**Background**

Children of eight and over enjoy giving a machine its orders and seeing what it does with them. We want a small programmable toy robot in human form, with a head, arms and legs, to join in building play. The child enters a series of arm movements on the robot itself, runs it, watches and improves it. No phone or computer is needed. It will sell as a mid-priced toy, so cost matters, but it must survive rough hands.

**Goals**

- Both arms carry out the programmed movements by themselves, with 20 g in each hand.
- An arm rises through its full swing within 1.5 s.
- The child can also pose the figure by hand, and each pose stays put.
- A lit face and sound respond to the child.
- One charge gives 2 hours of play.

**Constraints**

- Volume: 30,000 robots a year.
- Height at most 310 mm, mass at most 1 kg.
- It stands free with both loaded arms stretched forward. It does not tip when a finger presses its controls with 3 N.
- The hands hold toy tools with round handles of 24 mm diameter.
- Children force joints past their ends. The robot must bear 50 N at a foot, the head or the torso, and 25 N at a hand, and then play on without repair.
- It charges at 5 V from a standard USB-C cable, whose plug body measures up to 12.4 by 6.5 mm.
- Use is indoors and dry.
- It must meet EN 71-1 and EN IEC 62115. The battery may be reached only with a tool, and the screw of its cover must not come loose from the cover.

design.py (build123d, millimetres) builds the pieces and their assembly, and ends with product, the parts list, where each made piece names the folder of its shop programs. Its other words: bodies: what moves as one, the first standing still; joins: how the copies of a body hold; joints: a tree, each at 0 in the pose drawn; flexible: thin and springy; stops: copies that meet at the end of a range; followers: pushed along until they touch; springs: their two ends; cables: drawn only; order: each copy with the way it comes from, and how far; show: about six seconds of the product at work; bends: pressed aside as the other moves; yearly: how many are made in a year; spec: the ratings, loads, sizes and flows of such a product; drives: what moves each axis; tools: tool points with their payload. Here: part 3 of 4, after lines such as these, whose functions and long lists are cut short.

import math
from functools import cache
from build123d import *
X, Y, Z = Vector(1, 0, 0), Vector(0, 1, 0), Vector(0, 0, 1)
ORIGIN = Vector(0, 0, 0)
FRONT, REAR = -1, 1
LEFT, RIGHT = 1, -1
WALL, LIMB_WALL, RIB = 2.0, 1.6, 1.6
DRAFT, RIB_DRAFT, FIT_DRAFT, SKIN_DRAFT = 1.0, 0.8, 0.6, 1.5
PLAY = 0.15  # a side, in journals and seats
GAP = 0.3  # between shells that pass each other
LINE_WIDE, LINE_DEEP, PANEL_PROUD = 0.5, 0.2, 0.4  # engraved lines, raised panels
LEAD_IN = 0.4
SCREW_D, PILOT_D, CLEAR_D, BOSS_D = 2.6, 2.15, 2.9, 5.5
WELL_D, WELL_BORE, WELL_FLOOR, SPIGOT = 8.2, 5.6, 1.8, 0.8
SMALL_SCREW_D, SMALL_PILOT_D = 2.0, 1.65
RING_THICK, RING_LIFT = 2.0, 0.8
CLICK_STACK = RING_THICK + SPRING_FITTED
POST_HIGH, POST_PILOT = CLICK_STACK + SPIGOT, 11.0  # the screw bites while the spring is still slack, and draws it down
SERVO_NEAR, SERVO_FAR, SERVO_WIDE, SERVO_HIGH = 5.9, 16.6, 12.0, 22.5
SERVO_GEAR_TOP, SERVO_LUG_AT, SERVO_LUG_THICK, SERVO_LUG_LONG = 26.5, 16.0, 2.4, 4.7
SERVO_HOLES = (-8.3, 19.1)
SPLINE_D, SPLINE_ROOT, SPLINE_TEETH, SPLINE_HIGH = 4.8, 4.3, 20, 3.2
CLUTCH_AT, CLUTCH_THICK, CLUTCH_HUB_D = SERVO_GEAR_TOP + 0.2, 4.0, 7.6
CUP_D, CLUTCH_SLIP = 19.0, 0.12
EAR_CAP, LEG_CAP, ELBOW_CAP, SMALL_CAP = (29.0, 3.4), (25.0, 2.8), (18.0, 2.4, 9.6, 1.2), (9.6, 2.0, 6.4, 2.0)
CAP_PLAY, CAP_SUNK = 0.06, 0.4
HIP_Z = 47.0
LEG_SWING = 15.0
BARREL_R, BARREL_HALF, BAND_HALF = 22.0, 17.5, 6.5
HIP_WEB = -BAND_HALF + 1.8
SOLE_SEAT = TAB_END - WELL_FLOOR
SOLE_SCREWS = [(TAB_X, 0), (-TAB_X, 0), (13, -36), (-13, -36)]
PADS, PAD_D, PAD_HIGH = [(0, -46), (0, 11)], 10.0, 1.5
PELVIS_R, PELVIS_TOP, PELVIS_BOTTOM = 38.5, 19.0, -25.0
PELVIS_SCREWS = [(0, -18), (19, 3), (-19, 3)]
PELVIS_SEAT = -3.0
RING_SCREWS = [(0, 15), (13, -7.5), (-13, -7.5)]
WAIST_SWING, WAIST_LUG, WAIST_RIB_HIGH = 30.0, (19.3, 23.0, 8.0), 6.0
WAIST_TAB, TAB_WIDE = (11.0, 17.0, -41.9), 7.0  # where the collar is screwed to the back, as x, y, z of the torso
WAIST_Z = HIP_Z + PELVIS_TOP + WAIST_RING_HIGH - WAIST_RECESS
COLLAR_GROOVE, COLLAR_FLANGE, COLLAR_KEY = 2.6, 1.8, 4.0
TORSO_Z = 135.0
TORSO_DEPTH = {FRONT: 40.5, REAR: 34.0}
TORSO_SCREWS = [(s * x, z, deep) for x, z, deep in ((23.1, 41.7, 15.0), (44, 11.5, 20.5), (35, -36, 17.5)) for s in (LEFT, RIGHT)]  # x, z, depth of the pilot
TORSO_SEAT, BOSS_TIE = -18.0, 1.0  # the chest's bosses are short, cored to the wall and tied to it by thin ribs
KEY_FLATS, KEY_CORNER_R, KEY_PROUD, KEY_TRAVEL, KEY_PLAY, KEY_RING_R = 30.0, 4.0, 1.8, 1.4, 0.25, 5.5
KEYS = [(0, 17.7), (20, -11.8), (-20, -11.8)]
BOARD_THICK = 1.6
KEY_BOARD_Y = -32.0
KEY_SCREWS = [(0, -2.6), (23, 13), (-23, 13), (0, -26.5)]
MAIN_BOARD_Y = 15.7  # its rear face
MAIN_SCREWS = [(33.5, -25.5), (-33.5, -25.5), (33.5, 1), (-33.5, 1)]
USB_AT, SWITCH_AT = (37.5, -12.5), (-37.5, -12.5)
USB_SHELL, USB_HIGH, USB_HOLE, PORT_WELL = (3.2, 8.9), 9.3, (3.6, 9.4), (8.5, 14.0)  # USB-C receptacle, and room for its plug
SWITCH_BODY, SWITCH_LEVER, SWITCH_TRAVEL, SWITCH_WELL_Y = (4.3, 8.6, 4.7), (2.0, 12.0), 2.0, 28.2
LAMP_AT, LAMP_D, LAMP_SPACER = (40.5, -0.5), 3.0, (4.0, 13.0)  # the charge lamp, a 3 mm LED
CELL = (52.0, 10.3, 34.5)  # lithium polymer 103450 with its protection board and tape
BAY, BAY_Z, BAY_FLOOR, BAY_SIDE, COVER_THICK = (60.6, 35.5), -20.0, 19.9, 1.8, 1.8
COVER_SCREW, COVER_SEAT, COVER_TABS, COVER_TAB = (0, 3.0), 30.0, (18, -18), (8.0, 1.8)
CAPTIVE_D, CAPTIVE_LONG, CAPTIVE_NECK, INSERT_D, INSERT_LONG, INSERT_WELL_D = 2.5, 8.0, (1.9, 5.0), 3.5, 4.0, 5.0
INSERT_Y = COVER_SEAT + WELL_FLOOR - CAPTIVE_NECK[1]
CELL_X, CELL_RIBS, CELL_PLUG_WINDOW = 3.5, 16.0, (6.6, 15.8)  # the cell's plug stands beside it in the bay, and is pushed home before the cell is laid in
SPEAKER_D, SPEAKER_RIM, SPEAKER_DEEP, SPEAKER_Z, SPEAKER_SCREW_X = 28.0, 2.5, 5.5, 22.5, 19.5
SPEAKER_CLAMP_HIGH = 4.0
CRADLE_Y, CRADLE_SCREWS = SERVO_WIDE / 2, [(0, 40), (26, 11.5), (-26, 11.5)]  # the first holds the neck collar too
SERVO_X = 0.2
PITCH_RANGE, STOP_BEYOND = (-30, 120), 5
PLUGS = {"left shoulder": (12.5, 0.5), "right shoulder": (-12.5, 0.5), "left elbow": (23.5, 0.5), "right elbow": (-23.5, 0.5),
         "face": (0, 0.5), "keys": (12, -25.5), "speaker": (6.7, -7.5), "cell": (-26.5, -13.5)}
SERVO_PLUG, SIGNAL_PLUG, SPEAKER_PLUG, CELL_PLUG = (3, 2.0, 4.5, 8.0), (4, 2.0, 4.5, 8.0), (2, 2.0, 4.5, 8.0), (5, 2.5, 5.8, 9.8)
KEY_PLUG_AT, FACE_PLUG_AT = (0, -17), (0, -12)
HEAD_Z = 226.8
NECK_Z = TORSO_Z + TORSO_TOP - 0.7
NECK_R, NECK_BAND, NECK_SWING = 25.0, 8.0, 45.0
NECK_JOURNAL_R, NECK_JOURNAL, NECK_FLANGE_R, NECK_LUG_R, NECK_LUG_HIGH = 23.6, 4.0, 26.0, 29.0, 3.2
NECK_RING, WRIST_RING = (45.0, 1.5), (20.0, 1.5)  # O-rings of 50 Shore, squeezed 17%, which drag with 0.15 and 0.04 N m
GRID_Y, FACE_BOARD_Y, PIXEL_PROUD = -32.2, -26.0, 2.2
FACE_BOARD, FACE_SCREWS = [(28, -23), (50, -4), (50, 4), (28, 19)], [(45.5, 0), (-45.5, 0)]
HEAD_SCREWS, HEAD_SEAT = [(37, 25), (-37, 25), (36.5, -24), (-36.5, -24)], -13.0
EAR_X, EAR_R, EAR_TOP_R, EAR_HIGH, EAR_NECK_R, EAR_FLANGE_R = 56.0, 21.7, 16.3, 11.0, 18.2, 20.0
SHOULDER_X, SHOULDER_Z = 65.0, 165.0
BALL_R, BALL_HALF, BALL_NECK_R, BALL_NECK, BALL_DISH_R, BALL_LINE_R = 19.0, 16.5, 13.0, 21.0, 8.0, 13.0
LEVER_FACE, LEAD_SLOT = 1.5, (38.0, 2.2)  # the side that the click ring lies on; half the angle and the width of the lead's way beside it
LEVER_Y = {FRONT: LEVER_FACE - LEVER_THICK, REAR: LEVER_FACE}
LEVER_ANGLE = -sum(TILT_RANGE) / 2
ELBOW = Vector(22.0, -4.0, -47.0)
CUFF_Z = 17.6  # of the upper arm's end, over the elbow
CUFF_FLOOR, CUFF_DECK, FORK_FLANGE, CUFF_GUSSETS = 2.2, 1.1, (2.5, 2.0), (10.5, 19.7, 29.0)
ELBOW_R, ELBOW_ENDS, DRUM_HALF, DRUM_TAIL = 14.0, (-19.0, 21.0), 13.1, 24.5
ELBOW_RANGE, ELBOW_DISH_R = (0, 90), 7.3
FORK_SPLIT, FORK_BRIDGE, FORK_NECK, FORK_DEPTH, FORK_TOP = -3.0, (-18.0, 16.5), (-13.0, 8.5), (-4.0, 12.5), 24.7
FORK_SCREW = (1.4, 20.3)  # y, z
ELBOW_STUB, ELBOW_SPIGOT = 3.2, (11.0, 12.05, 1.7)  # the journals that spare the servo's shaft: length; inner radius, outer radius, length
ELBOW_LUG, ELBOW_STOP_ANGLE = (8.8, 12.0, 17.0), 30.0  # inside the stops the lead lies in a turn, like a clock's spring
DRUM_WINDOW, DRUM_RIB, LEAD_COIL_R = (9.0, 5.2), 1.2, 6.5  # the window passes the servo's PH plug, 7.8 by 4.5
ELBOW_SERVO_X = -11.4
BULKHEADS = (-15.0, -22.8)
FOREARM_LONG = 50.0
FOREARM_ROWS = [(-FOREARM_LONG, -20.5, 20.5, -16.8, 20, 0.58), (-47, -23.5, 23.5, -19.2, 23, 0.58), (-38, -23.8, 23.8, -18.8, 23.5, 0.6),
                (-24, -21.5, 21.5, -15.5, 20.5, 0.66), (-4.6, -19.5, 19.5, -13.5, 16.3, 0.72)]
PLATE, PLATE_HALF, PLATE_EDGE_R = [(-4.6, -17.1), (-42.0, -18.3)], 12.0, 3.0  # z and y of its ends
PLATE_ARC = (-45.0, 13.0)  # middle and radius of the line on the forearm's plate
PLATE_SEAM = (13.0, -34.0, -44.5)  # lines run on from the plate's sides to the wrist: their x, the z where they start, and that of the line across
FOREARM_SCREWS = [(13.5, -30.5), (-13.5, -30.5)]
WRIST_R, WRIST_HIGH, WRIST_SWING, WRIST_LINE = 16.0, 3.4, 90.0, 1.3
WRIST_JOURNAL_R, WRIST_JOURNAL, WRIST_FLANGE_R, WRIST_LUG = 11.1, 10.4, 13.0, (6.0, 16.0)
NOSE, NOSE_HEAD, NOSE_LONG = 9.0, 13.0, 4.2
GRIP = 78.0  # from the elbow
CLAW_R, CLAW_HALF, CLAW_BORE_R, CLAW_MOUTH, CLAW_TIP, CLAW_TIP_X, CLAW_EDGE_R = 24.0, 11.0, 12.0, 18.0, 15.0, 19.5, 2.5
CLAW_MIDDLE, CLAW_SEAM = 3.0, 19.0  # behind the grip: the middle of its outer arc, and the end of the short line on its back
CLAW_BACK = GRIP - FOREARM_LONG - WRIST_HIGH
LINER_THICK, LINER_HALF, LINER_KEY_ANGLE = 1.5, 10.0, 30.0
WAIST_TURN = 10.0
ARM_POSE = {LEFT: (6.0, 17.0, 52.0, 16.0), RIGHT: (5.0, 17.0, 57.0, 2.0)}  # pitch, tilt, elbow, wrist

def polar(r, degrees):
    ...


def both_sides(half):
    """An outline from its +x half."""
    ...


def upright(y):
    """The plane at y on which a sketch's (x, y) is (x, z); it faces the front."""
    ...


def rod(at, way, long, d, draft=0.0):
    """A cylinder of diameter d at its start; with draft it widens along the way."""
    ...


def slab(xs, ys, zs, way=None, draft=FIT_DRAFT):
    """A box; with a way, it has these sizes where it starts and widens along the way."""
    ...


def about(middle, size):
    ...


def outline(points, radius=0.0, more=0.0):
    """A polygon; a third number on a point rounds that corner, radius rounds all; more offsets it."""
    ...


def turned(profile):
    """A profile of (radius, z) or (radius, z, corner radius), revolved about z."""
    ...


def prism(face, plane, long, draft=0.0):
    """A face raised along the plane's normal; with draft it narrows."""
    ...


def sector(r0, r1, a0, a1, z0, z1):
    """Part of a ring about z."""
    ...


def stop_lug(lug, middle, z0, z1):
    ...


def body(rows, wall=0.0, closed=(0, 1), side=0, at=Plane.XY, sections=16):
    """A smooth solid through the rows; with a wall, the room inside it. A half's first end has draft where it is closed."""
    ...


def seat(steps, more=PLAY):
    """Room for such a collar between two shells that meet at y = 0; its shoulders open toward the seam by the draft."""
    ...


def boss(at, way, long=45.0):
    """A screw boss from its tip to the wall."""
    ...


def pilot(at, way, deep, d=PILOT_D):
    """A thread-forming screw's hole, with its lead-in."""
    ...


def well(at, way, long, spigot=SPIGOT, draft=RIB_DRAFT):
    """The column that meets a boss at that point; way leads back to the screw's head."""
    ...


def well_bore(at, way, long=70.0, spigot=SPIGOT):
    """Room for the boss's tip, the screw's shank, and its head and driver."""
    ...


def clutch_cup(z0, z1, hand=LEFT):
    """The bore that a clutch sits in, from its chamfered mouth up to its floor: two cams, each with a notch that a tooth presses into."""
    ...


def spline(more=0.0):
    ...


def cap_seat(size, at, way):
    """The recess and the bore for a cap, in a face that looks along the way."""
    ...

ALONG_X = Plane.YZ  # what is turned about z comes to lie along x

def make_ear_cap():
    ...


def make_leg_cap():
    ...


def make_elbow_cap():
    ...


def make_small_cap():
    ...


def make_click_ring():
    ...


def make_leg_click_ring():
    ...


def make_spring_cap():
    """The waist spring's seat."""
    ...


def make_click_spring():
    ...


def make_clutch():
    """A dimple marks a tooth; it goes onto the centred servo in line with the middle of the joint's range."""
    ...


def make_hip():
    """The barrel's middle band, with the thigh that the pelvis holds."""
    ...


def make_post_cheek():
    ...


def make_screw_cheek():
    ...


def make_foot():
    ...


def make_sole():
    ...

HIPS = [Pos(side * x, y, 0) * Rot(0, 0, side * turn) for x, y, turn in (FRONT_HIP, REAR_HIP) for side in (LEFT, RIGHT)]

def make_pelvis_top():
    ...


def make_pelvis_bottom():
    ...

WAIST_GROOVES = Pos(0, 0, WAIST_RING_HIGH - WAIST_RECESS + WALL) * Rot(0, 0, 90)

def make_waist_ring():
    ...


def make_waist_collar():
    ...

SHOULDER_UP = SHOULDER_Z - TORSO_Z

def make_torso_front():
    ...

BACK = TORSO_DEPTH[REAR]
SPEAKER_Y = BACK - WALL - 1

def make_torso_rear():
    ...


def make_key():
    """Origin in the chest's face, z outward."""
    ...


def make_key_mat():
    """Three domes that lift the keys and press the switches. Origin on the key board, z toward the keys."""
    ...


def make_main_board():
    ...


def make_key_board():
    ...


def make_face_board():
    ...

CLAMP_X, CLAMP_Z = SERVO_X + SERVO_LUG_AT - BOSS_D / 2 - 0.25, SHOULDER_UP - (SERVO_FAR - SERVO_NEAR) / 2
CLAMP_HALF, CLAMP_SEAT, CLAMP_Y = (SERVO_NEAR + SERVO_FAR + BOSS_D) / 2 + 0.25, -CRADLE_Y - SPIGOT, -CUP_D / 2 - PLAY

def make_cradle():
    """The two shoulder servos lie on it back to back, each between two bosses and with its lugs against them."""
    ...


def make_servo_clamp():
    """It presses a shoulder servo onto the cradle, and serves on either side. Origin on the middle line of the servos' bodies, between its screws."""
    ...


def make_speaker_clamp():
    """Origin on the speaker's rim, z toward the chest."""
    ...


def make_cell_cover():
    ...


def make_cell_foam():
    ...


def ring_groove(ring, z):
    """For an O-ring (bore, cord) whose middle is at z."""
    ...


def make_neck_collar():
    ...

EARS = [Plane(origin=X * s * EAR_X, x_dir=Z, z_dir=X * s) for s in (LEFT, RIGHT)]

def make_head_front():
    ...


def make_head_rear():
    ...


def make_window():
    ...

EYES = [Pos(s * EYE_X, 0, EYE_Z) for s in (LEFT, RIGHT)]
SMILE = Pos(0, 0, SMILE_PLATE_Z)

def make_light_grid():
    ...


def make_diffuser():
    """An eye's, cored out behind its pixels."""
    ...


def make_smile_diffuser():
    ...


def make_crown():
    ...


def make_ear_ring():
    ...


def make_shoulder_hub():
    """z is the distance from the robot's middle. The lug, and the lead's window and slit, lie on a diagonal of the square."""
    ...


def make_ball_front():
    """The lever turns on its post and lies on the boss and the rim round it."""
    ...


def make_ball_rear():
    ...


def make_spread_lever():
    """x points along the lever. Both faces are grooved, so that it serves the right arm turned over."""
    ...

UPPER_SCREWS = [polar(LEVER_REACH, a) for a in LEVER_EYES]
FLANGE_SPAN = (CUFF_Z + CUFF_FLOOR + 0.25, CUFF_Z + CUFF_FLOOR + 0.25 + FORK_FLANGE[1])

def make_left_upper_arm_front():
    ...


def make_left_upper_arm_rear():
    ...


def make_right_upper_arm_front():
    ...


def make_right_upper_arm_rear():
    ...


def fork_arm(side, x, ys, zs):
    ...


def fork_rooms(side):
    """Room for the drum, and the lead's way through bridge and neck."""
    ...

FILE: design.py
@cache
def fork(side, hand=LEFT):
    """The half of the elbow's fork that lies outward (1) or inward (-1) of its seam. Both arms have the same clutch, so its notches aren't mirrored."""
    k, out = side > 0, X * side
    end, bridge, neck = ELBOW_ENDS[k], FORK_BRIDGE[k], FORK_NECK[k]
    start, (y0, y1), (screw_y, screw_z) = DRUM_HALF + GAP, FORK_DEPTH, FORK_SCREW
    plane = Plane(origin=ORIGIN, x_dir=Y * side, z_dir=out)
    edge = 3 if k else 3.6
    with BuildPart() as part:
        add(fork_arm(side, bridge, (y0 + 0.3, y1), (4, CUFF_Z - 0.15)))
        fillet(part.edges().filter_by(lambda e: abs(e.center().X - bridge) < 0.01 and 5 < e.center().Z < CUFF_Z - 1), 3.5)
        add(fork_arm(side, neck, (y0 + 1.35, y1 - 1.35), (CUFF_Z - 2, FORK_TOP)))
        add(fork_arm(side, neck, (y0 + 1.35 - FORK_FLANGE[0], y1 - 1.35 + FORK_FLANGE[0]), FLANGE_SPAN))
        add(plane * turned([(0, start), (ELBOW_R, start), (ELBOW_R - 0.15, abs(end), edge), (0, abs(end))]))
        add(plane * turned([(0, start), (ELBOW_R - LIMB_WALL, start), (ELBOW_R - LIMB_WALL - 0.1, abs(end) - LIMB_WALL, edge - LIMB_WALL), (0, abs(end) - LIMB_WALL)]), mode=Mode.SUBTRACT)
        add(fork_rooms(side), mode=Mode.SUBTRACT)
        if k:
            add(well((FORK_SPLIT, screw_y, screw_z), X, neck - FORK_SPLIT - 0.1, 0))
            add(well_bore((FORK_SPLIT, screw_y, screw_z), X, neck - FORK_SPLIT + 1, 0), mode=Mode.SUBTRACT)
            add(rod(X * (ELBOW_SERVO_X + CLUTCH_AT + 0.3), X, 4.2, CUP_D, DRAFT))
            add(ALONG_X * clutch_cup(ELBOW_SERVO_X + CLUTCH_AT, end - LIMB_WALL, hand), mode=Mode.SUBTRACT)
            r0, r1, long = ELBOW_SPIGOT
            add(plane * turned([(r0, DRUM_HALF - long), (r1 - LEAD_IN, DRUM_HALF - long), (r1, DRUM_HALF - long + LEAD_IN), (r1, start), (r1 + 0.6, start),
                                (r1 + 0.4, end - 1.2), (r0 - 0.1, end - 1.2)]))
            add(cap_seat(ELBOW_CAP, X * end, X), mode=Mode.SUBTRACT)
        else:
            add(boss((FORK_SPLIT, screw_y, screw_z), -X, FORK_SPLIT - neck - 0.5))
            add(pilot((FORK_SPLIT, screw_y, screw_z), -X, 8.3), mode=Mode.SUBTRACT)
            add(rod(X * -start, -X, -end - start - 1, SMALL_CAP[2] + 2 * LIMB_WALL, DRAFT))
            add(rod(X * (end + CAP_SUNK), X, -end, SMALL_CAP[2], FIT_DRAFT), mode=Mode.SUBTRACT)
            add(cap_seat(SMALL_CAP, X * end, -X), mode=Mode.SUBTRACT)
            add(plane.offset(1.1 - end) * Solid.make_torus(ELBOW_DISH_R, 1.5), mode=Mode.SUBTRACT)
            beyond = STOP_BEYOND + ELBOW_LUG[2] + ELBOW_STOP_ANGLE / 2
            for turn in (270 + beyond, 270 - ELBOW_RANGE[1] - beyond):
                add(ALONG_X * stop_lug((ELBOW_LUG[0], ELBOW_R - 1.2, ELBOW_STOP_ANGLE / 2), turn, end + 1.2, -start - 0.1))
    return part.part


def make_left_fork_outer():
    return fork(1)


def make_left_fork_inner():
    return fork(-1)


def make_right_fork_outer():
    return mirror(fork(1, RIGHT), Plane.YZ)


def make_right_fork_inner():
    return mirror(fork(-1), Plane.YZ)


TAIL_HALF = SERVO_WIDE / 2 + 0.2 + LIMB_WALL
DRUM_BRIDGE = ELBOW_SERVO_X + SERVO_LUG_AT


def drum_windows():
    """The servo's lead leaves by the first; the second cores out the screw block."""
    wide, high = DRUM_WINDOW
    return [slab((-DRUM_HALF - 0.5, ELBOW_SERVO_X + 0.5), about(0, wide), (SERVO_NEAR, SERVO_NEAR + high), -X),
            slab((-DRUM_HALF - 0.5, DRUM_BRIDGE - 7), about(0, 5.6), (-DRUM_TAIL + WALL, -SERVO_FAR), -X)]


def make_elbow_drum():
    """The barrel's middle band, which carries the elbow servo. Ribs hold the servo's head, and its lead slides in between them."""
    floor, gap = ELBOW_SERVO_X, DRUM_WINDOW[0] / 2 + PLAY
    with BuildPart() as room:
        add(rod(X * floor, X, 2 * DRUM_HALF, 2 * (ELBOW_R - WALL), FIT_DRAFT))
        add(slab((floor, DRUM_HALF), about(0, SERVO_WIDE + 0.2), (-DRUM_TAIL + WALL, 0), X))
        for s in (1, -1):
            add(slab((floor, DRUM_BRIDGE), (s * gap, s * (gap + DRUM_RIB)), (SERVO_NEAR + GAP, ELBOW_R), -X), mode=Mode.SUBTRACT)
            add(slab((floor, DRUM_BRIDGE), (s * (SERVO_WIDE / 2 + 0.2), s * ELBOW_R), about(0, DRUM_RIB), -X), mode=Mode.SUBTRACT)
        add(slab((floor, DRUM_BRIDGE), about(0, 5), (-DRUM_TAIL, -SERVO_FAR - GAP), -X), mode=Mode.SUBTRACT)
    with BuildPart() as part:
        add(rod(X * DRUM_HALF, -X, 2 * DRUM_HALF, 2 * ELBOW_R, -FIT_DRAFT))
        add(slab((-DRUM_HALF, DRUM_HALF), about(0, 2 * TAIL_HALF - 0.3), (-DRUM_TAIL + 0.3, 0), X))
        for z in (BULKHEADS[0] - RIB - 1.7, BULKHEADS[1] + 0.4):
            add(slab((-DRUM_HALF, DRUM_HALF), about(0, 2 * TAIL_HALF + 3), (z, z + 1.3), X))
        add(room.part, mode=Mode.SUBTRACT)
        add(drum_windows(), mode=Mode.SUBTRACT)
        add(pilot((DRUM_BRIDGE, 0, -SERVO_HOLES[1]), -X, 7.1, SMALL_PILOT_D), mode=Mode.SUBTRACT)
        r, tip = SMALL_CAP[2] / 2 - PLAY + 0.05, -DRUM_HALF - ELBOW_STUB
        add(ALONG_X * turned([(0, tip), (r - LEAD_IN, tip), (r - 0.03, tip + LEAD_IN), (r, -DRUM_HALF), (0, -DRUM_HALF)]))
        add(rod(X * (tip + LIMB_WALL), X, floor - tip, 2 * (r - LIMB_WALL), DRAFT), mode=Mode.SUBTRACT)
        add(ALONG_X * stop_lug(ELBOW_LUG, 270, -DRUM_HALF - 3, -DRUM_HALF))
    return part.part


def wrist_seat():
    """The wrist collar's journal in the forearm."""
    return Pos(0, 0, -FOREARM_LONG) * seat([(WRIST_JOURNAL_R, -1, WRIST_JOURNAL), (WRIST_FLANGE_R + PLAY, WRIST_JOURNAL, WRIST_JOURNAL + 2.5)])


def forearm_seats():
    return [rod(X * -30, X, 60, 2 * (ELBOW_R + GAP)), wrist_seat()]


def plate(wall):
    """The flat plate on top of the forearm, which reaches over the elbow."""
    half, r = PLATE_HALF - wall, PLATE_EDGE_R - wall
    section = lambda z, y: Pos(0, 0, z) * outline(both_sides([(half + 1.5, 0), (half, y + wall, r)])).outer_wire()
    (z0, y0), (z1, y1) = PLATE
    return Solid.make_loft([section(z0, y0), section(z1 + wall, y1)], ruled=True)


def forearm(side):
    back, deep, journal = Y * side, side * 25, WRIST_JOURNAL - FOREARM_LONG
    skin = lambda wall: body(FOREARM_ROWS, wall, closed=(1, 0), side=side)
    with BuildPart() as room:
        add(skin(LIMB_WALL))
        if side == FRONT:
            add(plate(LIMB_WALL + 0.1))
        for z in BULKHEADS:
            notch = slab(about(0, 2 * DRUM_HALF + 0.1), (0, side * (TAIL_HALF + 0.2)), (z - 4, z + 2), -back)
            add(slab((-25, 25), (0, deep), (z - RIB + 0.1, z - 0.1), back) - notch, mode=Mode.SUBTRACT)
        add(slab((-25, 25), (0, deep), (journal - 3.1, journal - 0.25), back), mode=Mode.SUBTRACT)
        for x, z in FOREARM_SCREWS:
            add(boss((x, 0, z), -Y) if side == FRONT else well((x, 0, z), Y, 25, 0), mode=Mode.SUBTRACT)
        if side == REAR:
            add([slab((s * (WRIST_FLANGE_R + 0.6), s * (WRIST_LUG[1] + 0.3)), (WRIST_LUG[0] / 2 + 0.05, deep), (journal - 1, journal + COLLAR_FLANGE), Y)
                 for s in (LEFT, RIGHT)], mode=Mode.SUBTRACT)
    with BuildPart() as part:
        add(skin(0))
        if side == FRONT:
            add(plate(0))
            z, r = PLATE_ARC
            line = upright(-10).shift_origin((0, -10, z)) * sector(r - LINE_WIDE, r, 40, 140, 0, 15)
            add(line - plate(0.3), mode=Mode.SUBTRACT)
            x, start, across = PLATE_SEAM
            seams = [slab(about(s * x, LINE_WIDE), (-25, -1), (start, -FOREARM_LONG - 1)) for s in (1, -1)]
            add(slab((-x, x), (-25, -10), about(across, LINE_WIDE)) + seams - skin(LINE_DEEP + 0.05), mode=Mode.SUBTRACT)
        add(room.part, mode=Mode.SUBTRACT)
        add(forearm_seats(), mode=Mode.SUBTRACT)
        for x, z in FOREARM_SCREWS:
            add(pilot((x, 0, z), -Y, 11) if side == FRONT else well_bore((x, 0, z), Y, spigot=0), mode=Mode.SUBTRACT)
    return part.part


def make_forearm_top():
    return forearm(FRONT)


def make_forearm_bottom():
    return forearm(REAR)


WRIST_RING_Z = WRIST_JOURNAL - 1.7


def make_wrist_collar():
    r, top, low = WRIST_JOURNAL_R, WRIST_JOURNAL + COLLAR_FLANGE, -WRIST_HIGH
    head = low - LIMB_WALL - 0.1
    bore = WRIST_RING[0] / 2 - LIMB_WALL
    with BuildPart() as part:
        add(turned([(0, low), (WRIST_R - 0.1, low, 2.8), (WRIST_R, -0.2), (r, -0.1), (r, WRIST_JOURNAL), (WRIST_FLANGE_R, WRIST_JOURNAL), (WRIST_FLANGE_R, top), (0, top)]))
        add(slab(about(0, WRIST_LUG[0]), (-WRIST_LUG[1], 0), (WRIST_JOURNAL, top)))
        add([slab(about(0, NOSE), about(0, NOSE), (head, low)), slab(about(0, NOSE_HEAD), about(0, NOSE_HEAD), (low - NOSE_LONG, head))])
        add(ring_groove(WRIST_RING, WRIST_RING_Z), mode=Mode.SUBTRACT)
        add(Pos(0, 0, -WRIST_LINE) * Solid.make_torus(WRIST_R - 0.1, LINE_WIDE / 2), mode=Mode.SUBTRACT)
        add(turned([(0, low - 2), (NOSE / 2 - 1.7, low - 2), (NOSE / 2 - 1.6, low + WALL), (bore - 0.15, low + WALL), (bore + 0.1, top), (0, top)]), mode=Mode.SUBTRACT)
    return part.part


def claw_outline(more=0.0):
    """The white C, in (x, z)."""
    bore, jaw = CLAW_BORE_R + LINER_THICK, CLAW_MOUTH / 2 + LINER_THICK
    with BuildSketch() as sketch:
        with BuildLine():
            ThreePointArc((CLAW_R, CLAW_MIDDLE), (0, CLAW_R + CLAW_MIDDLE), (-CLAW_R, CLAW_MIDDLE))
            for s in (1, -1):
                TangentArc((s * CLAW_R, CLAW_MIDDLE), (s * CLAW_TIP_X, -CLAW_TIP), tangent=(0, -1))
                Polyline((s * CLAW_TIP_X, -CLAW_TIP), (s * jaw, -CLAW_TIP), (s * jaw, -math.sqrt(bore ** 2 - jaw ** 2)))
            ThreePointArc((jaw, -math.sqrt(bore ** 2 - jaw ** 2)), (0, bore), (-jaw, -math.sqrt(bore ** 2 - jaw ** 2)))
        make_face()
        fillet(sketch.vertices().filter_by(lambda v: v.Y < -1), 2.4)
        if more:
            offset(amount=more)
    face = sketch.face()
    return face if face.normal_at().Z > 0 else -face


def liner_keys(more):
    """Necks that pass from the liner through the claw's wall, each with its place: the wall's face, z pointing inward."""
    tip_x = (CLAW_TIP_X + CLAW_MOUTH / 2 + LINER_THICK) / 2
    places = []
    for s in (1, -1):
        x, z = polar(CLAW_BORE_R + LINER_THICK, LINER_KEY_ANGLE)
        places += [Plane(origin=(s * x, 0, z), x_dir=Y, z_dir=(s * x, 0, z)), Plane(origin=(s * tip_x, 0, -CLAW_TIP), x_dir=Y, z_dir=Z)]
    return [(place * slab(about(0, 3 + 2 * more), about(0, 2.4 + 2 * more), (-0.6, LIMB_WALL + 0.4)), place) for place in places]


def nose_socket():
    return slab(about(0, NOSE + 0.15), about(0, NOSE + 0.15), (CLAW_BACK - 3, CLAW_BACK + 3))

def make_claw_half():
    """Two of these are welded face to face."""
    pin_x = (CLAW_R + CLAW_BORE_R + LINER_THICK) / 2
    with BuildPart() as room:
        add(prism(claw_outline(-LIMB_WALL), upright(0), CLAW_HALF - LIMB_WALL, DRAFT))
        add(slab((-20, 20), (0, -CLAW_HALF), (CLAW_BACK - LIMB_WALL + 0.05, 30), -Y), mode=Mode.SUBTRACT)
        add([rod((s * pin_x, 0, -3), -Y, CLAW_HALF, 4, DRAFT) for s in (1, -1)], mode=Mode.SUBTRACT)
    with BuildPart() as part:
        add(prism(claw_outline(), upright(0), CLAW_HALF, DRAFT))
        fillet(part.faces().sort_by(Axis.Y)[0].edges(), CLAW_EDGE_R - 0.4)
        add(slab((-20, 20), (0, -CLAW_HALF - 1), (CLAW_BACK, 30), -Y), mode=Mode.SUBTRACT)
        add(slab(about(0, LINE_WIDE), (-CLAW_HALF - 1, 0.3 - CLAW_HALF), (CLAW_SEAM, 30)), mode=Mode.SUBTRACT)
        add(room.part, mode=Mode.SUBTRACT)
        add([nose_socket(), *(key for key, _ in liner_keys(0.05))], mode=Mode.SUBTRACT)
        add(rod((pin_x, 0, -3), Y, 2.5, 1.9))
        add(rod((-pin_x, 0, -3), -Y, 7, 2), mode=Mode.SUBTRACT)
    return part.part


def make_claw_liner():
    reach = CLAW_TIP_X - 0.8
    inner = outline(both_sides([(reach, -CLAW_R), (reach, -CLAW_TIP + 1.2), (CLAW_BORE_R + 3.5, -8), (CLAW_BORE_R + 3.5, 8), (8, CLAW_BORE_R + 3.5)]))
    with BuildPart() as part:
        extrude(upright(0) * claw_outline(LINER_THICK), LINER_HALF, both=True)
        fillet(part.edges().filter_by(lambda e: abs(e.center().Y) > LINER_HALF - 0.1), 0.9)
        extrude(upright(0) * claw_outline(), CLAW_HALF, both=True, mode=Mode.SUBTRACT)
        extrude(upright(0) * inner, CLAW_HALF, both=True, mode=Mode.INTERSECT)
        with BuildSketch():
            RectangleRounded(2 * reach - 0.2, 2 * LINER_HALF + 0.2, 3.5)
        extrude(amount=CLAW_R, both=True, mode=Mode.INTERSECT)
        mouth = math.degrees(math.asin(CLAW_MOUTH / 2 / CLAW_BORE_R)) + 15
        bead = outline([(CLAW_BORE_R + 0.2, -LINE_WIDE), (CLAW_BORE_R + 0.2, LINE_WIDE), (CLAW_BORE_R - LINE_DEEP, 0)])
        add(upright(0) * Rot(0, 0, mouth - 90) * Solid.revolve(Plane.XZ * bead, 360 - 2 * mouth, Axis.Z))
        for key, place in liner_keys(0):
            add([key, place * slab(about(0, 3), about(0, 4.4), (LIMB_WALL + 0.3, LIMB_WALL + 1.6))])
    return part.part


# ======== Bought parts

def cross_recess(head_d, head_high):
    arms = (0.55 * head_d, 0.14 * head_d)
    return [slab(about(0, a), about(0, b), (0.4 * head_high, head_high)) for a, b in (arms, arms[::-1])]


def screw(d, long, head_d, head_high):
    with BuildPart() as part:
        add(turned([(0, -long), (0.1 * d, -long), (d / 2, 0.8 * d - long), (d / 2, 0), (head_d / 2, 0), (head_d / 2, 0.55 * head_high), (head_d / 3, head_high), (0, head_high)]))
        add(cross_recess(head_d, head_high), mode=Mode.SUBTRACT)
    return part.part


def make_screw():
    return screw(SCREW_D, 8, 4.9, 2.15)


def make_long_screw():
    return screw(SCREW_D, 12, 4.9, 2.15)


def make_servo_screw():
    return screw(SMALL_SCREW_D, 8, 3.8, 1.65)


def make_clutch_screw():
    with BuildPart() as part:
        add(turned([(0, -5), (0.75, -5), (1, -4.75), (1, 0), (2, 0), (2, 0.7), (1.2, 1.6), (0, 1.6)]))
        with BuildSketch(Plane.XY.offset(1.6)):
            Rectangle(2.1, 0.5)
            Rectangle(0.5, 2.1)
        extrude(amount=-1, mode=Mode.SUBTRACT)
    return part.part


def make_cover_screw():
    (neck_d, neck), r, head_d, head_high = CAPTIVE_NECK, CAPTIVE_D / 2, 5.0, 2.1
    with BuildPart() as part:
        add(turned([(0, -CAPTIVE_LONG), (r - 0.3, -CAPTIVE_LONG), (r, 0.3 - CAPTIVE_LONG), (r, -neck), (neck_d / 2, -neck), (neck_d / 2, 0), (head_d / 2, 0),
                    (head_d / 2, 0.55 * head_high), (head_d / 3, head_high), (0, head_high)]))
        add(cross_recess(head_d, head_high), mode=Mode.SUBTRACT)
    return part.part


def make_cover_insert():
    with BuildPart() as part:
        add(turned([(CAPTIVE_D / 2, -INSERT_LONG), (INSERT_D / 2, -INSERT_LONG), (INSERT_D / 2, 0), (CAPTIVE_D / 2, 0)]))
    return part.part


def make_charge_lamp():
    """Origin on the board."""
    (d, high), r = LAMP_SPACER, LAMP_D / 2
    with BuildPart() as part:
        add(turned([(0, 0), (d / 2, 0), (d / 2, high), (r + 0.4, high), (r + 0.4, high + 1), (r, high + 1), (r, high + 5.2, r - 0.1), (0, high + 5.2)]))
    return part.part


def make_floor_pad():
    with BuildPart() as part:
        add(turned([(0, -PAD_HIGH), (0.42 * PAD_D, -PAD_HIGH), (PAD_D / 2, 0), (0, 0)]))
    return part.part


def o_ring(ring):
    with BuildPart() as part:
        Torus(sum(ring) / 2, ring[1] / 2)
    return part.part


def make_neck_o_ring():
    return o_ring(NECK_RING)


def make_wrist_o_ring():
    return o_ring(WRIST_RING)


def make_servo():
    """Origin under the output, z along it, x along the case."""
    with BuildPart() as part:
        add(slab((-SERVO_NEAR, SERVO_FAR), about(0, SERVO_WIDE), (0, SERVO_HIGH)))
        with BuildSketch(Plane.XY.offset(SERVO_LUG_AT)):
            with Locations(((SERVO_FAR - SERVO_NEAR) / 2, 0)):
                RectangleRounded(SERVO_NEAR + SERVO_FAR + 2 * SERVO_LUG_LONG, SERVO_WIDE, 2.5)
            with Locations(*((x, 0) for x in SERVO_HOLES)):
                Circle(1.1, mode=Mode.SUBTRACT)
        extrude(amount=SERVO_LUG_THICK)
        with BuildSketch(Plane.XY.offset(SERVO_HIGH)):
            Circle(SERVO_NEAR - 0.1)
            with Locations((6, 0)):
                Circle(2.6)
        extrude(amount=SERVO_GEAR_TOP - SERVO_HIGH)
        add(rod(Z * SERVO_HIGH, Z, 5, 4.1), mode=Mode.SUBTRACT)
    return part.part


def make_servo_output():
    top = SERVO_GEAR_TOP + SPLINE_HIGH
    with BuildPart() as part:
        add(rod(Z * SERVO_HIGH, Z, CLUTCH_AT - SERVO_HIGH, 4))
        add(prism(spline(), Plane.XY.offset(CLUTCH_AT), top - CLUTCH_AT))
        add(rod(Z * top, -Z, 5, 2), mode=Mode.SUBTRACT)
    return part.part


def make_cell():
    with BuildPart() as part:
        Box(*CELL)
        fillet(part.edges().filter_by(Axis.X), 1.5)
    return part.part


def make_speaker():
    r = SPEAKER_D / 2
    with BuildPart() as part:
        add(turned([(0, 0.8), (r - 1.6, 0.4), (r - 1.6, 0), (r, 0), (r, SPEAKER_RIM), (r - 3.5, SPEAKER_RIM), (7.5, SPEAKER_RIM + 1), (7.5, SPEAKER_DEEP), (0, SPEAKER_DEEP)]))
    return part.part


def plug(ways, pitch, deep, high):
    """A shrouded header with the lead's keyed plug in it."""
    wide = (ways - 1) * pitch + 2 * pitch - 0.1
    with BuildPart() as part:
        add(slab(about(0, wide), about(0, deep), (0, high - 2)))
        add(slab(about(0, wide - 1.2), about(0, deep - 1.2), (high - 2, high)))
        add(slab(about(0, 2), (0, deep / 2), (high - 2, high - 0.5)))
    return part.part


def make_servo_plug():
    return plug(*SERVO_PLUG)


def make_signal_plug():
    return plug(*SIGNAL_PLUG)


def make_speaker_plug():
    return plug(*SPEAKER_PLUG)


def make_cell_plug():
    return plug(*CELL_PLUG)


def make_usb_socket():
    wide, long = USB_SHELL
    with BuildPart() as part:
        with BuildSketch():
            SlotOverall(long, wide, rotation=90)
        extrude(amount=USB_HIGH)
        with BuildSketch(Plane.XY.offset(USB_HIGH)):
            SlotOverall(long - 0.6, wide - 0.6, rotation=90)
            Rectangle(0.7, 6.7, mode=Mode.SUBTRACT)
        extrude(amount=-6.2, mode=Mode.SUBTRACT)
    return part.part


def make_power_switch():
    wide, long, high = SWITCH_BODY
    lever = SWITCH_LEVER[0]
    with BuildPart() as part:
        add(slab(about(0, wide), about(0, long), (0, high)))
        add(slab(about(0, lever + 0.1), about(0, lever + SWITCH_TRAVEL + 0.1), (high - 0.6, high)), mode=Mode.SUBTRACT)
        add(slab(about(0, lever + 1.1), about(0, lever + SWITCH_TRAVEL + 1.1), (1.95, high - 0.6)), mode=Mode.SUBTRACT)
    return part.part


def make_switch_lever():
    lever, long = SWITCH_LEVER
    with BuildPart() as part:
        add(slab(about(0, lever), about(0, lever), (2, SWITCH_BODY[2] + long)))
        add(slab(about(0, lever + 1), about(0, lever + 1), (2, SWITCH_BODY[2] - 0.65)))
    return part.part


# ======== Where everything stands

def point(frame, x=0.0, y=0.0, z=0.0):
    return (frame * Pos(x, y, z)).position


def way(frame, x, y, z):
    return (point(frame, x, y, z) - point(frame)).normalized()


def facing(frame, at, z_dir, x_dir=None):
    return frame * Plane(origin=at, z_dir=z_dir, x_dir=x_dir).location


PELVIS = Pos(0, 0, HIP_Z) * Rot(0, 0, WAIST_TURN)
WAIST_RING = PELVIS * Pos(0, 0, PELVIS_TOP)
WAIST_CLICK = WAIST_RING * WAIST_GROOVES
LEGS = [PELVIS * hip for hip in HIPS]
LEG_NAMES = ["left front leg", "right front leg", "left rear leg", "right rear leg"]
TORSO, HEAD, NECK = Pos(0, 0, TORSO_Z), Pos(0, 0, HEAD_Z), Pos(0, 0, NECK_Z)
SIDES = {LEFT: "left", RIGHT: "right"}


class Arm:

    def __init__(self, s):
        self.s, self.name = s, SIDES[s]
        self.pitch, self.tilt, self.bend, self.roll = ARM_POSE[s]
        self.shoulder = Pos(s * SHOULDER_X, 0, SHOULDER_Z) * Rot(-self.pitch, 0, 0)
        self.ball = self.shoulder * Rot(0, 90 - 90 * s, 0)
        self.hub = facing(self.shoulder, X * -s * SHOULDER_X, X * s, (0, -1, -1))
        self.upper = self.shoulder * Rot(0, -s * self.tilt, 0)
        x, z = polar(1, LEVER_ANGLE)
        self.lever = facing(self.upper, Y * LEVER_Y[REAR if s == LEFT else FRONT], Y * s, (s * x, 0, z))
        self.click = facing(self.ball, Y * LEVER_FACE, Y, X)
        self.fork = self.upper * Pos(s * ELBOW.X, ELBOW.Y, ELBOW.Z)
        self.forearm = self.fork * Rot(-self.bend, 0, 0)
        self.drum = self.forearm * Rot(0, 0, 90 - 90 * s)
        self.wrist = self.forearm * Pos(0, 0, -FOREARM_LONG) * Rot(0, 0, s * self.roll)
        self.claw = self.wrist * Pos(0, 0, FOREARM_LONG - GRIP)
        self.servos = [facing(TORSO, (s * SERVO_X, 0, SHOULDER_UP), X * s, -Z), facing(self.drum, X * ELBOW_SERVO_X, X, -Z)]
        self.outputs = [self.hub * Pos(0, 0, SERVO_X), facing(self.fork, X * s * ELBOW_SERVO_X, X * s, Y)]


ARMS = [Arm(LEFT), Arm(RIGHT)]
SERVOS, OUTPUTS = [at for arm in ARMS for at in arm.servos], [at for arm in ARMS for at in arm.outputs]
CLICKS = [WAIST_CLICK, *(arm.click for arm in ARMS), *(facing(leg, X * HIP_WEB, X, Y) for leg in LEGS)]
MAIN, KEYPAD = TORSO * upright(MAIN_BOARD_Y).location, TORSO * upright(KEY_BOARD_Y + BOARD_THICK).location
FACE = HEAD * upright(FACE_BOARD_Y + BOARD_THICK).location
SPEAKER = facing(TORSO, (0, SPEAKER_Y, SPEAKER_Z), -Y, X)
SWITCH = facing(MAIN, (*SWITCH_AT, 0), -Z, -X)
COVER_LOCK = facing(TORSO, (COVER_SCREW[0], 0, COVER_SCREW[1]), Y, X)
CLAMPS = [TORSO * Pos(s * CLAMP_X, 0, CLAMP_Z) * Rot(0, 90 - 90 * s, 0) for s in SIDES]
SOCKETS = {name: MAIN * Pos(*at, BOARD_THICK) for name, at in PLUGS.items()}
SOCKETS["cell"] = facing(MAIN, (*PLUGS["cell"], 0), -Z, Y)
SOCKETS |= {"key board": facing(KEYPAD, (*KEY_PLUG_AT, 0), -Z, X), "face board": facing(FACE, (*FACE_PLUG_AT, 0), -Z, X)}
SERVO_LEADS, SIGNAL_LEADS = ["left shoulder", "left elbow", "right shoulder", "right elbow"], ["face", "keys", "face board", "key board"]

# Screws by what they fasten; z of each place points to the head
SCREWS = {
    "pelvis": [facing(PELVIS, (x, y, PELVIS_SEAT - WELL_FLOOR), -Z) for x, y in PELVIS_SCREWS],
    "waist ring": [facing(WAIST_RING, (x, y, -WALL), -Z) for x, y in RING_SCREWS],
    "torso": [facing(TORSO, (x, TORSO_SEAT + WELL_FLOOR, z), Y) for x, z, _ in TORSO_SCREWS],
    "waist tab": [facing(TORSO, Vector(WAIST_TAB) - Y * WALL, -Y)],
    "key board": [facing(KEYPAD, (*at, 0), -Z) for at in KEY_SCREWS],
    "main board": [MAIN * Pos(*at, BOARD_THICK) for at in MAIN_SCREWS],
    "cradle": [facing(TORSO, (x, CRADLE_Y, z), -Y) for x, z in CRADLE_SCREWS[1:]],
    **{name + " clamp": [facing(at, (0, CLAMP_SEAT - WELL_FLOOR, up * CLAMP_HALF), -Y) for up in (1, -1)] for name, at in zip(SIDES.values(), CLAMPS)},
    "speaker": [SPEAKER * Pos(s * SPEAKER_SCREW_X, 0, SPEAKER_RIM + SPEAKER_CLAMP_HIGH + RIB) for s in SIDES],
    "head": [facing(HEAD, (x, HEAD_SEAT + WELL_FLOOR, z), Y) for x, z in HEAD_SCREWS],
    "face board": [facing(FACE, (*at, 0), -Z) for at in FACE_SCREWS],
    **{arm.name + " fork": [facing(arm.fork, (arm.s * (FORK_SPLIT + WELL_FLOOR), *FORK_SCREW), X * arm.s)] for arm in ARMS},
    **{arm.name + " forearm": [facing(arm.forearm, (x, WELL_FLOOR, z), Y) for x, z in FOREARM_SCREWS] for arm in ARMS},
}
LONG_SCREWS = {
    **{name: [facing(leg, (x, y, SOLE_SEAT - WELL_FLOOR), -Z) for x, y in SOLE_SCREWS] for name, leg in zip(LEG_NAMES, LEGS)},
    **{arm.name: [facing(arm.upper, (arm.s * x, LEVER_FACE + WELL_FLOOR, z), Y) for x, z in UPPER_SCREWS] for arm in ARMS},
    **{name + " post": [at * Pos(0, 0, POST_HIGH + WELL_FLOOR)] for name, at in zip(("waist", *SIDES.values(), *LEG_NAMES), CLICKS)},
    "neck tab": [facing(TORSO, (x, CRADLE_Y - WALL, z), -Y) for x, z in CRADLE_SCREWS[:1]],
}
SMALL_CAPS = [at for arm in ARMS for at in (facing(arm.ball, Y * (CAP_SUNK - BALL_HALF), -Y), facing(arm.fork, X * arm.s * (ELBOW_ENDS[0] + CAP_SUNK), X * -arm.s))]


def copies(piece, places):
    return [at * piece for at in places]


def every(table):
    return [at for places in table.values() for at in places]


if __name__ == "__main__":
    left, right = ARMS
    assembly = Compound(children=[
        PELVIS * make_pelvis_bottom(),  # Pelvis bottom-1
        PELVIS * make_pelvis_top(),  # Pelvis top-1
        WAIST_RING * make_waist_ring(),  # Waist ring-1
        Pos(0, 0, WAIST_Z) * make_waist_collar(),  # Waist collar-1
        WAIST_CLICK * make_spring_cap(),  # Spring cap-1
        *copies(make_hip(), LEGS),  # Hip
        *copies(make_post_cheek(), LEGS),  # Post cheek
        *copies(make_screw_cheek(), LEGS),  # Screw cheek
        *copies(make_leg_cap(), [facing(leg, X * s * (BARREL_HALF - CAP_SUNK), X * s, Z) for leg in LEGS for s in (-1, 1)]),  # Leg cap
        *copies(make_foot(), LEGS),  # Foot
        *copies(make_sole(), LEGS),  # Sole
        *copies(make_floor_pad(), [leg * Pos(x, y, PAD_HIGH - HIP_Z) for leg in LEGS for x, y in PADS]),  # Floor pad
        *copies(make_click_ring(), CLICKS[:3]),  # Click ring
        *copies(make_leg_click_ring(), CLICKS[3:]),  # Leg click ring
        *copies(make_click_spring(), [at * Pos(0, 0, RING_THICK) for at in CLICKS]),  # Click spring
        TORSO * make_torso_front(),  # Torso front-1
        TORSO * make_torso_rear(),  # Torso rear-1
        *copies(make_key(), [TORSO * upright(-TORSO_DEPTH[FRONT]).location * Pos(*at) for at in KEYS]),  # Key
        KEYPAD * Pos(0, 0, BOARD_THICK) * make_key_mat(),  # Key mat-1
        KEYPAD * make_key_board(),  # Key board-1
        MAIN * make_main_board(),  # Main board-1
        facing(MAIN, (*USB_AT, 0), -Z, -X) * make_usb_socket(),  # USB socket-1
        facing(MAIN, (*LAMP_AT, 0), -Z) * make_charge_lamp(),  # Charge lamp-1
        SWITCH * make_power_switch(),  # Power switch-1
        SWITCH * Pos(0, SWITCH_TRAVEL / 2, 0) * make_switch_lever(),  # Switch lever-1
        *copies(make_servo_plug(), [SOCKETS[name] for name in SERVO_LEADS]),  # Servo plug
        *copies(make_signal_plug(), [SOCKETS[name] for name in SIGNAL_LEADS]),  # Signal plug
        SOCKETS["speaker"] * make_speaker_plug(),  # Speaker plug-1
        SOCKETS["cell"] * make_cell_plug(),  # Cell plug-1
        SPEAKER * make_speaker(),  # Speaker-1
        SPEAKER * Pos(0, 0, SPEAKER_RIM) * make_speaker_clamp(),  # Speaker clamp-1
        TORSO * Pos(CELL_X, BAY_FLOOR + CELL[1] / 2, BAY_Z) * make_cell(),  # Cell-1
        facing(TORSO, (CELL_X, BACK - COVER_THICK, BAY_Z), -Y, X) * make_cell_foam(),  # Cell foam-1
        TORSO * make_cell_cover(),  # Cell cover-1
        COVER_LOCK * Pos(0, 0, COVER_SEAT + WELL_FLOOR) * make_cover_screw(),  # Cover screw-1
        COVER_LOCK * Pos(0, 0, INSERT_Y) * make_cover_insert(),  # Cover insert-1
        TORSO * make_cradle(),  # Cradle-1
        *copies(make_servo_clamp(), CLAMPS),  # Servo clamp
        NECK * make_neck_collar(),  # Neck collar-1
        NECK * Pos(0, 0, NECK_BAND + NECK_JOURNAL / 2) * make_neck_o_ring(),  # Neck O-ring-1
        HEAD * make_head_front(),  # Head front-1
        HEAD * make_head_rear(),  # Head rear-1
        HEAD * make_window(),  # Window-1
        HEAD * make_light_grid(),  # Light grid-1
        *copies(make_diffuser(), [HEAD * eye for eye in EYES]),  # Diffuser
        HEAD * SMILE * make_smile_diffuser(),  # Smile diffuser-1
        FACE * make_face_board(),  # Face board-1
        HEAD * make_crown(),  # Crown-1
        *copies(make_ear_ring(), [HEAD * ear.location for ear in EARS]),  # Ear ring
        *copies(make_ear_cap(), [HEAD * ear.offset(EAR_HIGH - CAP_SUNK).location for ear in EARS]),  # Ear cap
        *copies(make_servo(), SERVOS),  # Servo
        *copies(make_servo_output(), OUTPUTS),  # Servo output
        *copies(make_clutch(), [at * Pos(0, 0, CLUTCH_AT) for at in OUTPUTS]),  # Clutch
        *copies(make_shoulder_hub(), [arm.hub for arm in ARMS]),  # Shoulder hub
        *copies(make_ball_front(), [arm.ball for arm in ARMS]),  # Ball front
        *copies(make_ball_rear(), [arm.ball for arm in ARMS]),  # Ball rear
        *copies(make_spread_lever(), [arm.lever for arm in ARMS]),  # Spread lever
        left.upper * make_left_upper_arm_front(),  # Left upper arm front-1
        left.upper * make_left_upper_arm_rear(),  # Left upper arm rear-1
        right.upper * make_right_upper_arm_front(),  # Right upper arm front-1
        right.upper * make_right_upper_arm_rear(),  # Right upper arm rear-1
        left.fork * make_left_fork_outer(),  # Left fork outer-1
        left.fork * make_left_fork_inner(),  # Left fork inner-1
        right.fork * make_right_fork_outer(),  # Right fork outer-1
        right.fork * make_right_fork_inner(),  # Right fork inner-1
        *copies(make_small_cap(), SMALL_CAPS),  # Small cap
        *copies(make_elbow_cap(), [facing(arm.fork, X * arm.s * (ELBOW_ENDS[1] - CAP_SUNK), X * arm.s) for arm in ARMS]),  # Elbow cap
        *copies(make_elbow_drum(), [arm.drum for arm in ARMS]),  # Elbow drum
        *copies(make_forearm_top(), [arm.forearm for arm in ARMS]),  # Forearm top
        *copies(make_forearm_bottom(), [arm.forearm for arm in ARMS]),  # Forearm bottom
        *copies(make_wrist_collar(), [arm.wrist for arm in ARMS]),  # Wrist collar
        *copies(make_wrist_o_ring(), [arm.wrist * Pos(0, 0, WRIST_RING_Z) for arm in ARMS]),  # Wrist O-ring
        *copies(make_claw_half(), [arm.claw * Rot(0, 0, turn) for arm in ARMS for turn in (0, 180)]),  # Claw half
        *copies(make_claw_liner(), [arm.claw for arm in ARMS]),  # Claw liner
        *copies(make_screw(), every(SCREWS)),  # Screw
        *copies(make_long_screw(), every(LONG_SCREWS)),  # Long screw
        *copies(make_servo_screw(), [arm.servos[1] * Pos(SERVO_HOLES[1], 0, SERVO_LUG_AT + SERVO_LUG_THICK) for arm in ARMS]),  # Servo screw
        *copies(make_clutch_screw(), [at * Pos(0, 0, CLUTCH_AT + CLUTCH_THICK) for at in OUTPUTS]),  # Clutch screw
    ])


# ======== The product

WHITE, BLUE, YELLOW, PURPLE = "#f3efea plastic", "#1546bc plastic", "#f9b814 plastic", "#a17de3 plastic"
NATURAL, BLACK = "#e8e2cf plastic", "#25262a plastic"
POM, STEEL = "acetal (POM)", "zinc steel"
MADE = {
    ("ABS", WHITE): ["Pelvis bottom", "Pelvis top", "Foot", "Torso front", "Torso rear", "Cell cover", "Head front", "Head rear", "Left upper arm front",
                     "Left upper arm rear", "Right upper arm front", "Right upper arm rear", "Forearm top", "Forearm bottom", "Claw half"],
    ("ABS", BLUE): ["Waist ring", "Waist collar", "Hip", "Post cheek", "Screw cheek", "Sole", "Neck collar", "Crown", "Ear ring", "Ball front", "Ball rear",
                    "Left fork outer", "Left fork inner", "Right fork outer", "Right fork inner", "Elbow drum", "Wrist collar"],
    ("ABS", YELLOW): ["Leg cap", "Ear cap", "Elbow cap", "Small cap"],
    ("ABS", PURPLE): ["Key"],
    ("ABS", BLACK): ["Cradle", "Servo clamp", "Speaker clamp"],
    ("ABS", "#070d26 plastic"): ["Light grid"],
    ("PC", "#0c1438 clear"): ["Window"],
    ("PC", "#c4ecff plastic"): ["Diffuser", "Smile diffuser"],
    (POM, NATURAL): ["Click ring", "Leg click ring", "Spring cap", "Clutch", "Shoulder hub"],
    ("PBT-GF30", NATURAL): ["Spread lever"],
    ("TPE", "#2f4fc0 rubber"): ["Claw liner"],
    ("silicone", "#c9ccd0 rubber"): ["Key mat"],
    ("foam", "black foam"): ["Cell foam"],
    ("spring steel", "steel"): ["Click spring"],
    ("FR4", "green"): ["Main board", "Key board", "Face board"],
}
SERVO = "micro servo 9 g, SG90 size, 5 V 0.65 A, 0.18 N m"
SLIDE_SWITCH = "slide switch SPDT 0.5 A with 12 mm lever"
SERVO_TOP = SERVO_GEAR_TOP + SPLINE_HIGH
BOUGHT = {
    "Screw": {"bought": "TAPPING 2.6x8", "finish": STEEL},
    "Long screw": {"bought": "TAPPING 2.6x12", "finish": STEEL},
    "Servo screw": {"bought": "TAPPING 2x8", "finish": STEEL},
    "Clutch screw": {"bought": "ISO7045 M2x5", "finish": STEEL},
    "Cover screw": {"bought": "captive pan head screw M2.5 x 8, thread 3 long", "material": "cold-heading steel C10C", "finish": STEEL,
                    "threads": [{"male": True, "d": CAPTIVE_D, "pitch": 0.45, "from": [0, 0, -CAPTIVE_NECK[1]], "to": [0, 0, -CAPTIVE_LONG]}]},
    "Cover insert": {"bought": "INSERT M2.5x4", "finish": "brass"},
    "Floor pad": {"bought": "FOOT 10x1.5"},
    "Neck O-ring": {"bought": "ORING 45x1.5", "material": "silicone"},
    "Wrist O-ring": {"bought": "ORING 20x1.5", "material": "silicone"},
    "Servo": {"bought": SERVO, "finish": "#2b3f8f plastic", "grams": 8.6},
    "Servo output": {"bought": SERVO, "finish": NATURAL, "grams": 0.4,
                     "threads": [{"male": False, "d": 2, "pitch": 0.4, "from": [0, 0, SERVO_TOP], "to": [0, 0, SERVO_TOP - 5]}]},
    "Cell": {"bought": "lithium polymer pack 103450, 52 x 34.5 x 10.3, 3.7 V 2000 mAh, 6 A, with 8 A protection circuit and thermistor", "finish": "aluminium", "grams": 37},
    "Charge lamp": {"bought": "red LED 3 mm, 2 V 20 mA, on a 13 mm spacer", "finish": "#d8281e plastic", "grams": 0.3},
    "Speaker": {"bought": "speaker 28 mm, 8 ohm 1 W", "finish": BLACK, "grams": 5},
    "USB socket": {"bought": "USB-C receptacle, upright, 5 V 3 A", "finish": "steel", "grams": 0.8},
    "Power switch": {"bought": SLIDE_SWITCH, "finish": "steel", "grams": 0.5},
    "Switch lever": {"bought": SLIDE_SWITCH, "finish": BLACK, "grams": 0.1},
    "Servo plug": {"bought": "JST PH 3-way header and plug, 2 A", "finish": NATURAL, "grams": 0.3},
    "Signal plug": {"bought": "JST PH 4-way header and plug, 2 A", "finish": NATURAL, "grams": 0.4},
    "Speaker plug": {"bought": "JST PH 2-way header and plug, 2 A", "finish": NATURAL, "grams": 0.2},
    "Cell plug": {"bought": "JST XH 5-way header and plug, two 3 A contacts a pole, 6 A", "finish": NATURAL, "grams": 0.9},
}


def numbered(name, *numbers):
    return [f"{name}-{n}" for n in numbers]


def ones(*names):
    return [name + "-1" for name in names]


def named(name, table):
    """The copies' names for each entry of a table of screws."""
    count = iter(range(1, 100))
    return {key: [f"{name}-{next(count)}" for _ in places] for key, places in table.items()}


def put(copies, frame=None, along=None, travel=30, **more):
    step = {"put": [copies] if isinstance(copies, str) else copies, **more}
    return step | {"from": way(frame, *along), "travel": travel} if frame else step


def group(name, *steps):
    return {"group": name, "steps": list(steps)}


SCREWED, LONG_SCREWED = named("Screw", SCREWS), named("Long screw", LONG_SCREWS)
bodies, joins, joints, stops, followers, springs, drives, tools, cables, order = {}, [], [], [], [], [], [], [], [], []


def hinge(name, on, moves, frame, axis, span, between=None, **more):
    joints.append({"name": name, "type": "hinge", "on": on, "moves": moves, "at": point(frame), "axis": way(frame, *axis), "range": list(span), **more})
    stops.extend({"joint": name, "at": end, "between": between} for end in span if between)


def click(name, on, n, ring, grooved, stop):
    """The ring of a click joint rides over the grooves against its spring: a detent that a hand overcomes, not a lock."""
    frame, body = CLICKS[n], name + " click"
    bodies[body] = [ring]
    joints.append({"name": body, "type": "slide", "on": on, "moves": body, "at": point(frame), "axis": way(frame, *Z), "range": [0, RING_LIFT]})
    stops.extend([{"joint": body, "at": 0, "between": [ring, grooved]}, {"joint": body, "at": RING_LIFT, "between": [ring, stop]}])
    followers.append({"joint": body, "between": [ring, grooved], "toward": -1})
    springs.append({"copy": f"Click spring-{n + 1}", "from": [body, point(frame, z=RING_THICK)], "to": [on, point(frame, z=CLICK_STACK)]})


def cable(colours, *stations, d=0.8):
    """A lead of several cores, bundled along its way and spread to the pitch at a plug. A station is (body, frame, place, heading, pitch or nothing)."""
    count, side, ahead, cores = len(colours), way(stations[-1][1], *X), way(stations[-1][1], *stations[-1][3]), [[] for _ in colours]
    for body, frame, at, heading, *pitch in reversed(stations):
        last, ahead = ahead, way(frame, *heading)
        side -= (last + ahead) * side.dot(ahead) / (1 + last.dot(ahead))
        for k, core in enumerate(cores):
            u, v = polar(d / 2 / math.sin(math.pi / count), 180 - 360 * k / count)
            aside = way(frame, *X) * pitch[0] * (k - (count - 1) / 2) if pitch else side * u + ahead.cross(side) * v
            core.insert(0, [body, point(frame, *at) + aside, ahead])
    cables.extend({"d": d, "finish": colour + " plastic", "through": core} for colour, core in zip(colours, cores))


def into(socket, body="torso", size=SERVO_PLUG):
    return body, SOCKETS[socket], (0, 0, size[3]), -Z, size[1]


def out_of(socket, body):
    return body, SOCKETS[socket], (0, 0, SIGNAL_PLUG[3]), Z, SIGNAL_PLUG[1]


# ---- Legs, pelvis and waist
bodies["pelvis"] = [*ones("Pelvis bottom", "Pelvis top", "Waist ring", "Spring cap", "Click spring"), *numbered("Hip", 1, 2, 3, 4),
                    *SCREWED["pelvis"], *SCREWED["waist ring"], *LONG_SCREWED["waist post"]]
feet = []
for k, (name, leg) in enumerate(zip(LEG_NAMES, LEGS), 1):
    hip, post, rest, ring, foot, sole = (f"{piece}-{k}" for piece in ("Hip", "Post cheek", "Screw cheek", "Leg click ring", "Foot", "Sole"))
    caps, pads, spring = numbered("Leg cap", 2 * k - 1, 2 * k), numbered("Floor pad", 2 * k - 1, 2 * k), f"Click spring-{k + 3}"
    bodies[name] = [post, rest, foot, sole, spring, *caps, *pads, *LONG_SCREWED[name + " post"], *LONG_SCREWED[name]]
    joins += [[caps[0], post, "snap"], [caps[1], rest, "snap"], *([pad, sole, "glue"] for pad in pads)]
    hinge(name, "pelvis", name, leg, X, (-LEG_SWING, LEG_SWING), [post, hip], holds_by=[ring, hip], lifted=True)
    click(name, name, k + 2, ring, hip, rest)
    order.append(group(name, put(post), *(put(copy, leg, X) for copy in (hip, ring, spring, rest, LONG_SCREWED[name + " post"], caps[1])), put(caps[0], leg, -X)))
    feet += [put(copy, leg, -Z, 50) for copy in (foot, sole, LONG_SCREWED[name], pads)]
hinge("waist", "pelvis", "torso", Pos(0, 0, WAIST_Z), Z, (WAIST_TURN - WAIST_SWING, WAIST_TURN + WAIST_SWING), ones("Waist collar", "Waist ring"),
      holds_by=ones("Click ring", "Waist collar"))
click("waist", "pelvis", 0, *ones("Click ring", "Waist collar", "Spring cap"))
order += [group("waist", put("Pelvis top-1"), put("Waist ring-1", PELVIS, Z), put(SCREWED["waist ring"], PELVIS, -Z, 40),
                *(put(copy, PELVIS, Z) for copy in (*ones("Waist collar", "Click ring", "Click spring", "Spring cap"), LONG_SCREWED["waist post"]))),
          put("Pelvis bottom-1"), *(put("@" + name, PELVIS, Z, 60) for name in LEG_NAMES), put("@waist", PELVIS, Z, 50),
          put(SCREWED["pelvis"], PELVIS, -Z, 40), *feet]

# ---- Torso and head
MAIN_PLUGS = [*numbered("Servo plug", 1, 2, 3, 4), *numbered("Signal plug", 1, 2), "Speaker plug-1"]
EAR_RINGS, EAR_CAPS, DIFFUSERS = numbered("Ear ring", 1, 2), numbered("Ear cap", 1, 2), [*numbered("Diffuser", 1, 2), "Smile diffuser-1"]
bodies["torso"] = [*ones("Torso rear", "Torso front", "Waist collar", "Key mat", "Key board", "Main board", "USB socket", "Power switch", "Speaker", "Speaker clamp",
                         "Charge lamp", "Cell", "Cell plug", "Cell foam", "Cell cover", "Cover screw", "Cover insert", "Cradle", "Neck collar", "Neck O-ring"),
                   *MAIN_PLUGS, "Signal plug-4", *numbered("Servo", 1, 3), *numbered("Servo clamp", 1, 2), *LONG_SCREWED["neck tab"],
                   *(copy for key in ("torso", "waist tab", "key board", "main board", "cradle", "left clamp", "right clamp", "speaker") for copy in SCREWED[key])]
bodies["head"] = [*ones("Head front", "Head rear", "Window", "Light grid", "Face board", "Crown"), *DIFFUSERS, "Signal plug-3", *EAR_RINGS, *EAR_CAPS,
                  *SCREWED["head"], *SCREWED["face board"]]
joins += [[copy, "Main board-1", "solder"] for copy in (*MAIN_PLUGS, *ones("Cell plug", "USB socket", "Charge lamp", "Power switch"))]
joins += [["Signal plug-3", "Face board-1", "solder"], ["Signal plug-4", "Key board-1", "solder"], ["Cell foam-1", "Cell cover-1", "glue"]]
joins += [["Cover insert-1", "Torso rear-1", "press"]]  # the insert is pressed in hot
joins += [[cap, ring, "snap"] for cap, ring in zip(EAR_CAPS, EAR_RINGS)]
hinge("neck", "torso", "head", NECK, Z, (-NECK_SWING, NECK_SWING), ones("Head rear", "Neck collar"), holds_by=ones("Neck O-ring", "Head front"))
for k, (x, z) in enumerate(KEYS, 1):
    name, key = f"key {k}", f"Key-{k}"
    bodies[name] = [key]
    joints.append({"name": name, "type": "slide", "on": "torso", "moves": name, "at": point(TORSO, x, -TORSO_DEPTH[FRONT], z), "axis": Y, "range": [0, KEY_TRAVEL],
                   "holds_by": ["Key mat-1", key]})
    stops += [{"joint": name, "at": 0, "between": [key, "Torso front-1"]}, {"joint": name, "at": KEY_TRAVEL, "between": [key, "Key board-1"]}]
bodies["power"] = ["Switch lever-1"]
joints.append({"name": "power", "type": "slide", "on": "torso", "moves": "power", "at": point(SWITCH), "axis": way(SWITCH, *-Y), "range": [0, SWITCH_TRAVEL],
               "holds_by": ones("Switch lever", "Power switch")})  # by the switch's own detent
stops += [{"joint": "power", "at": end, "between": ones("Switch lever", "Power switch")} for end in (0, SWITCH_TRAVEL)]
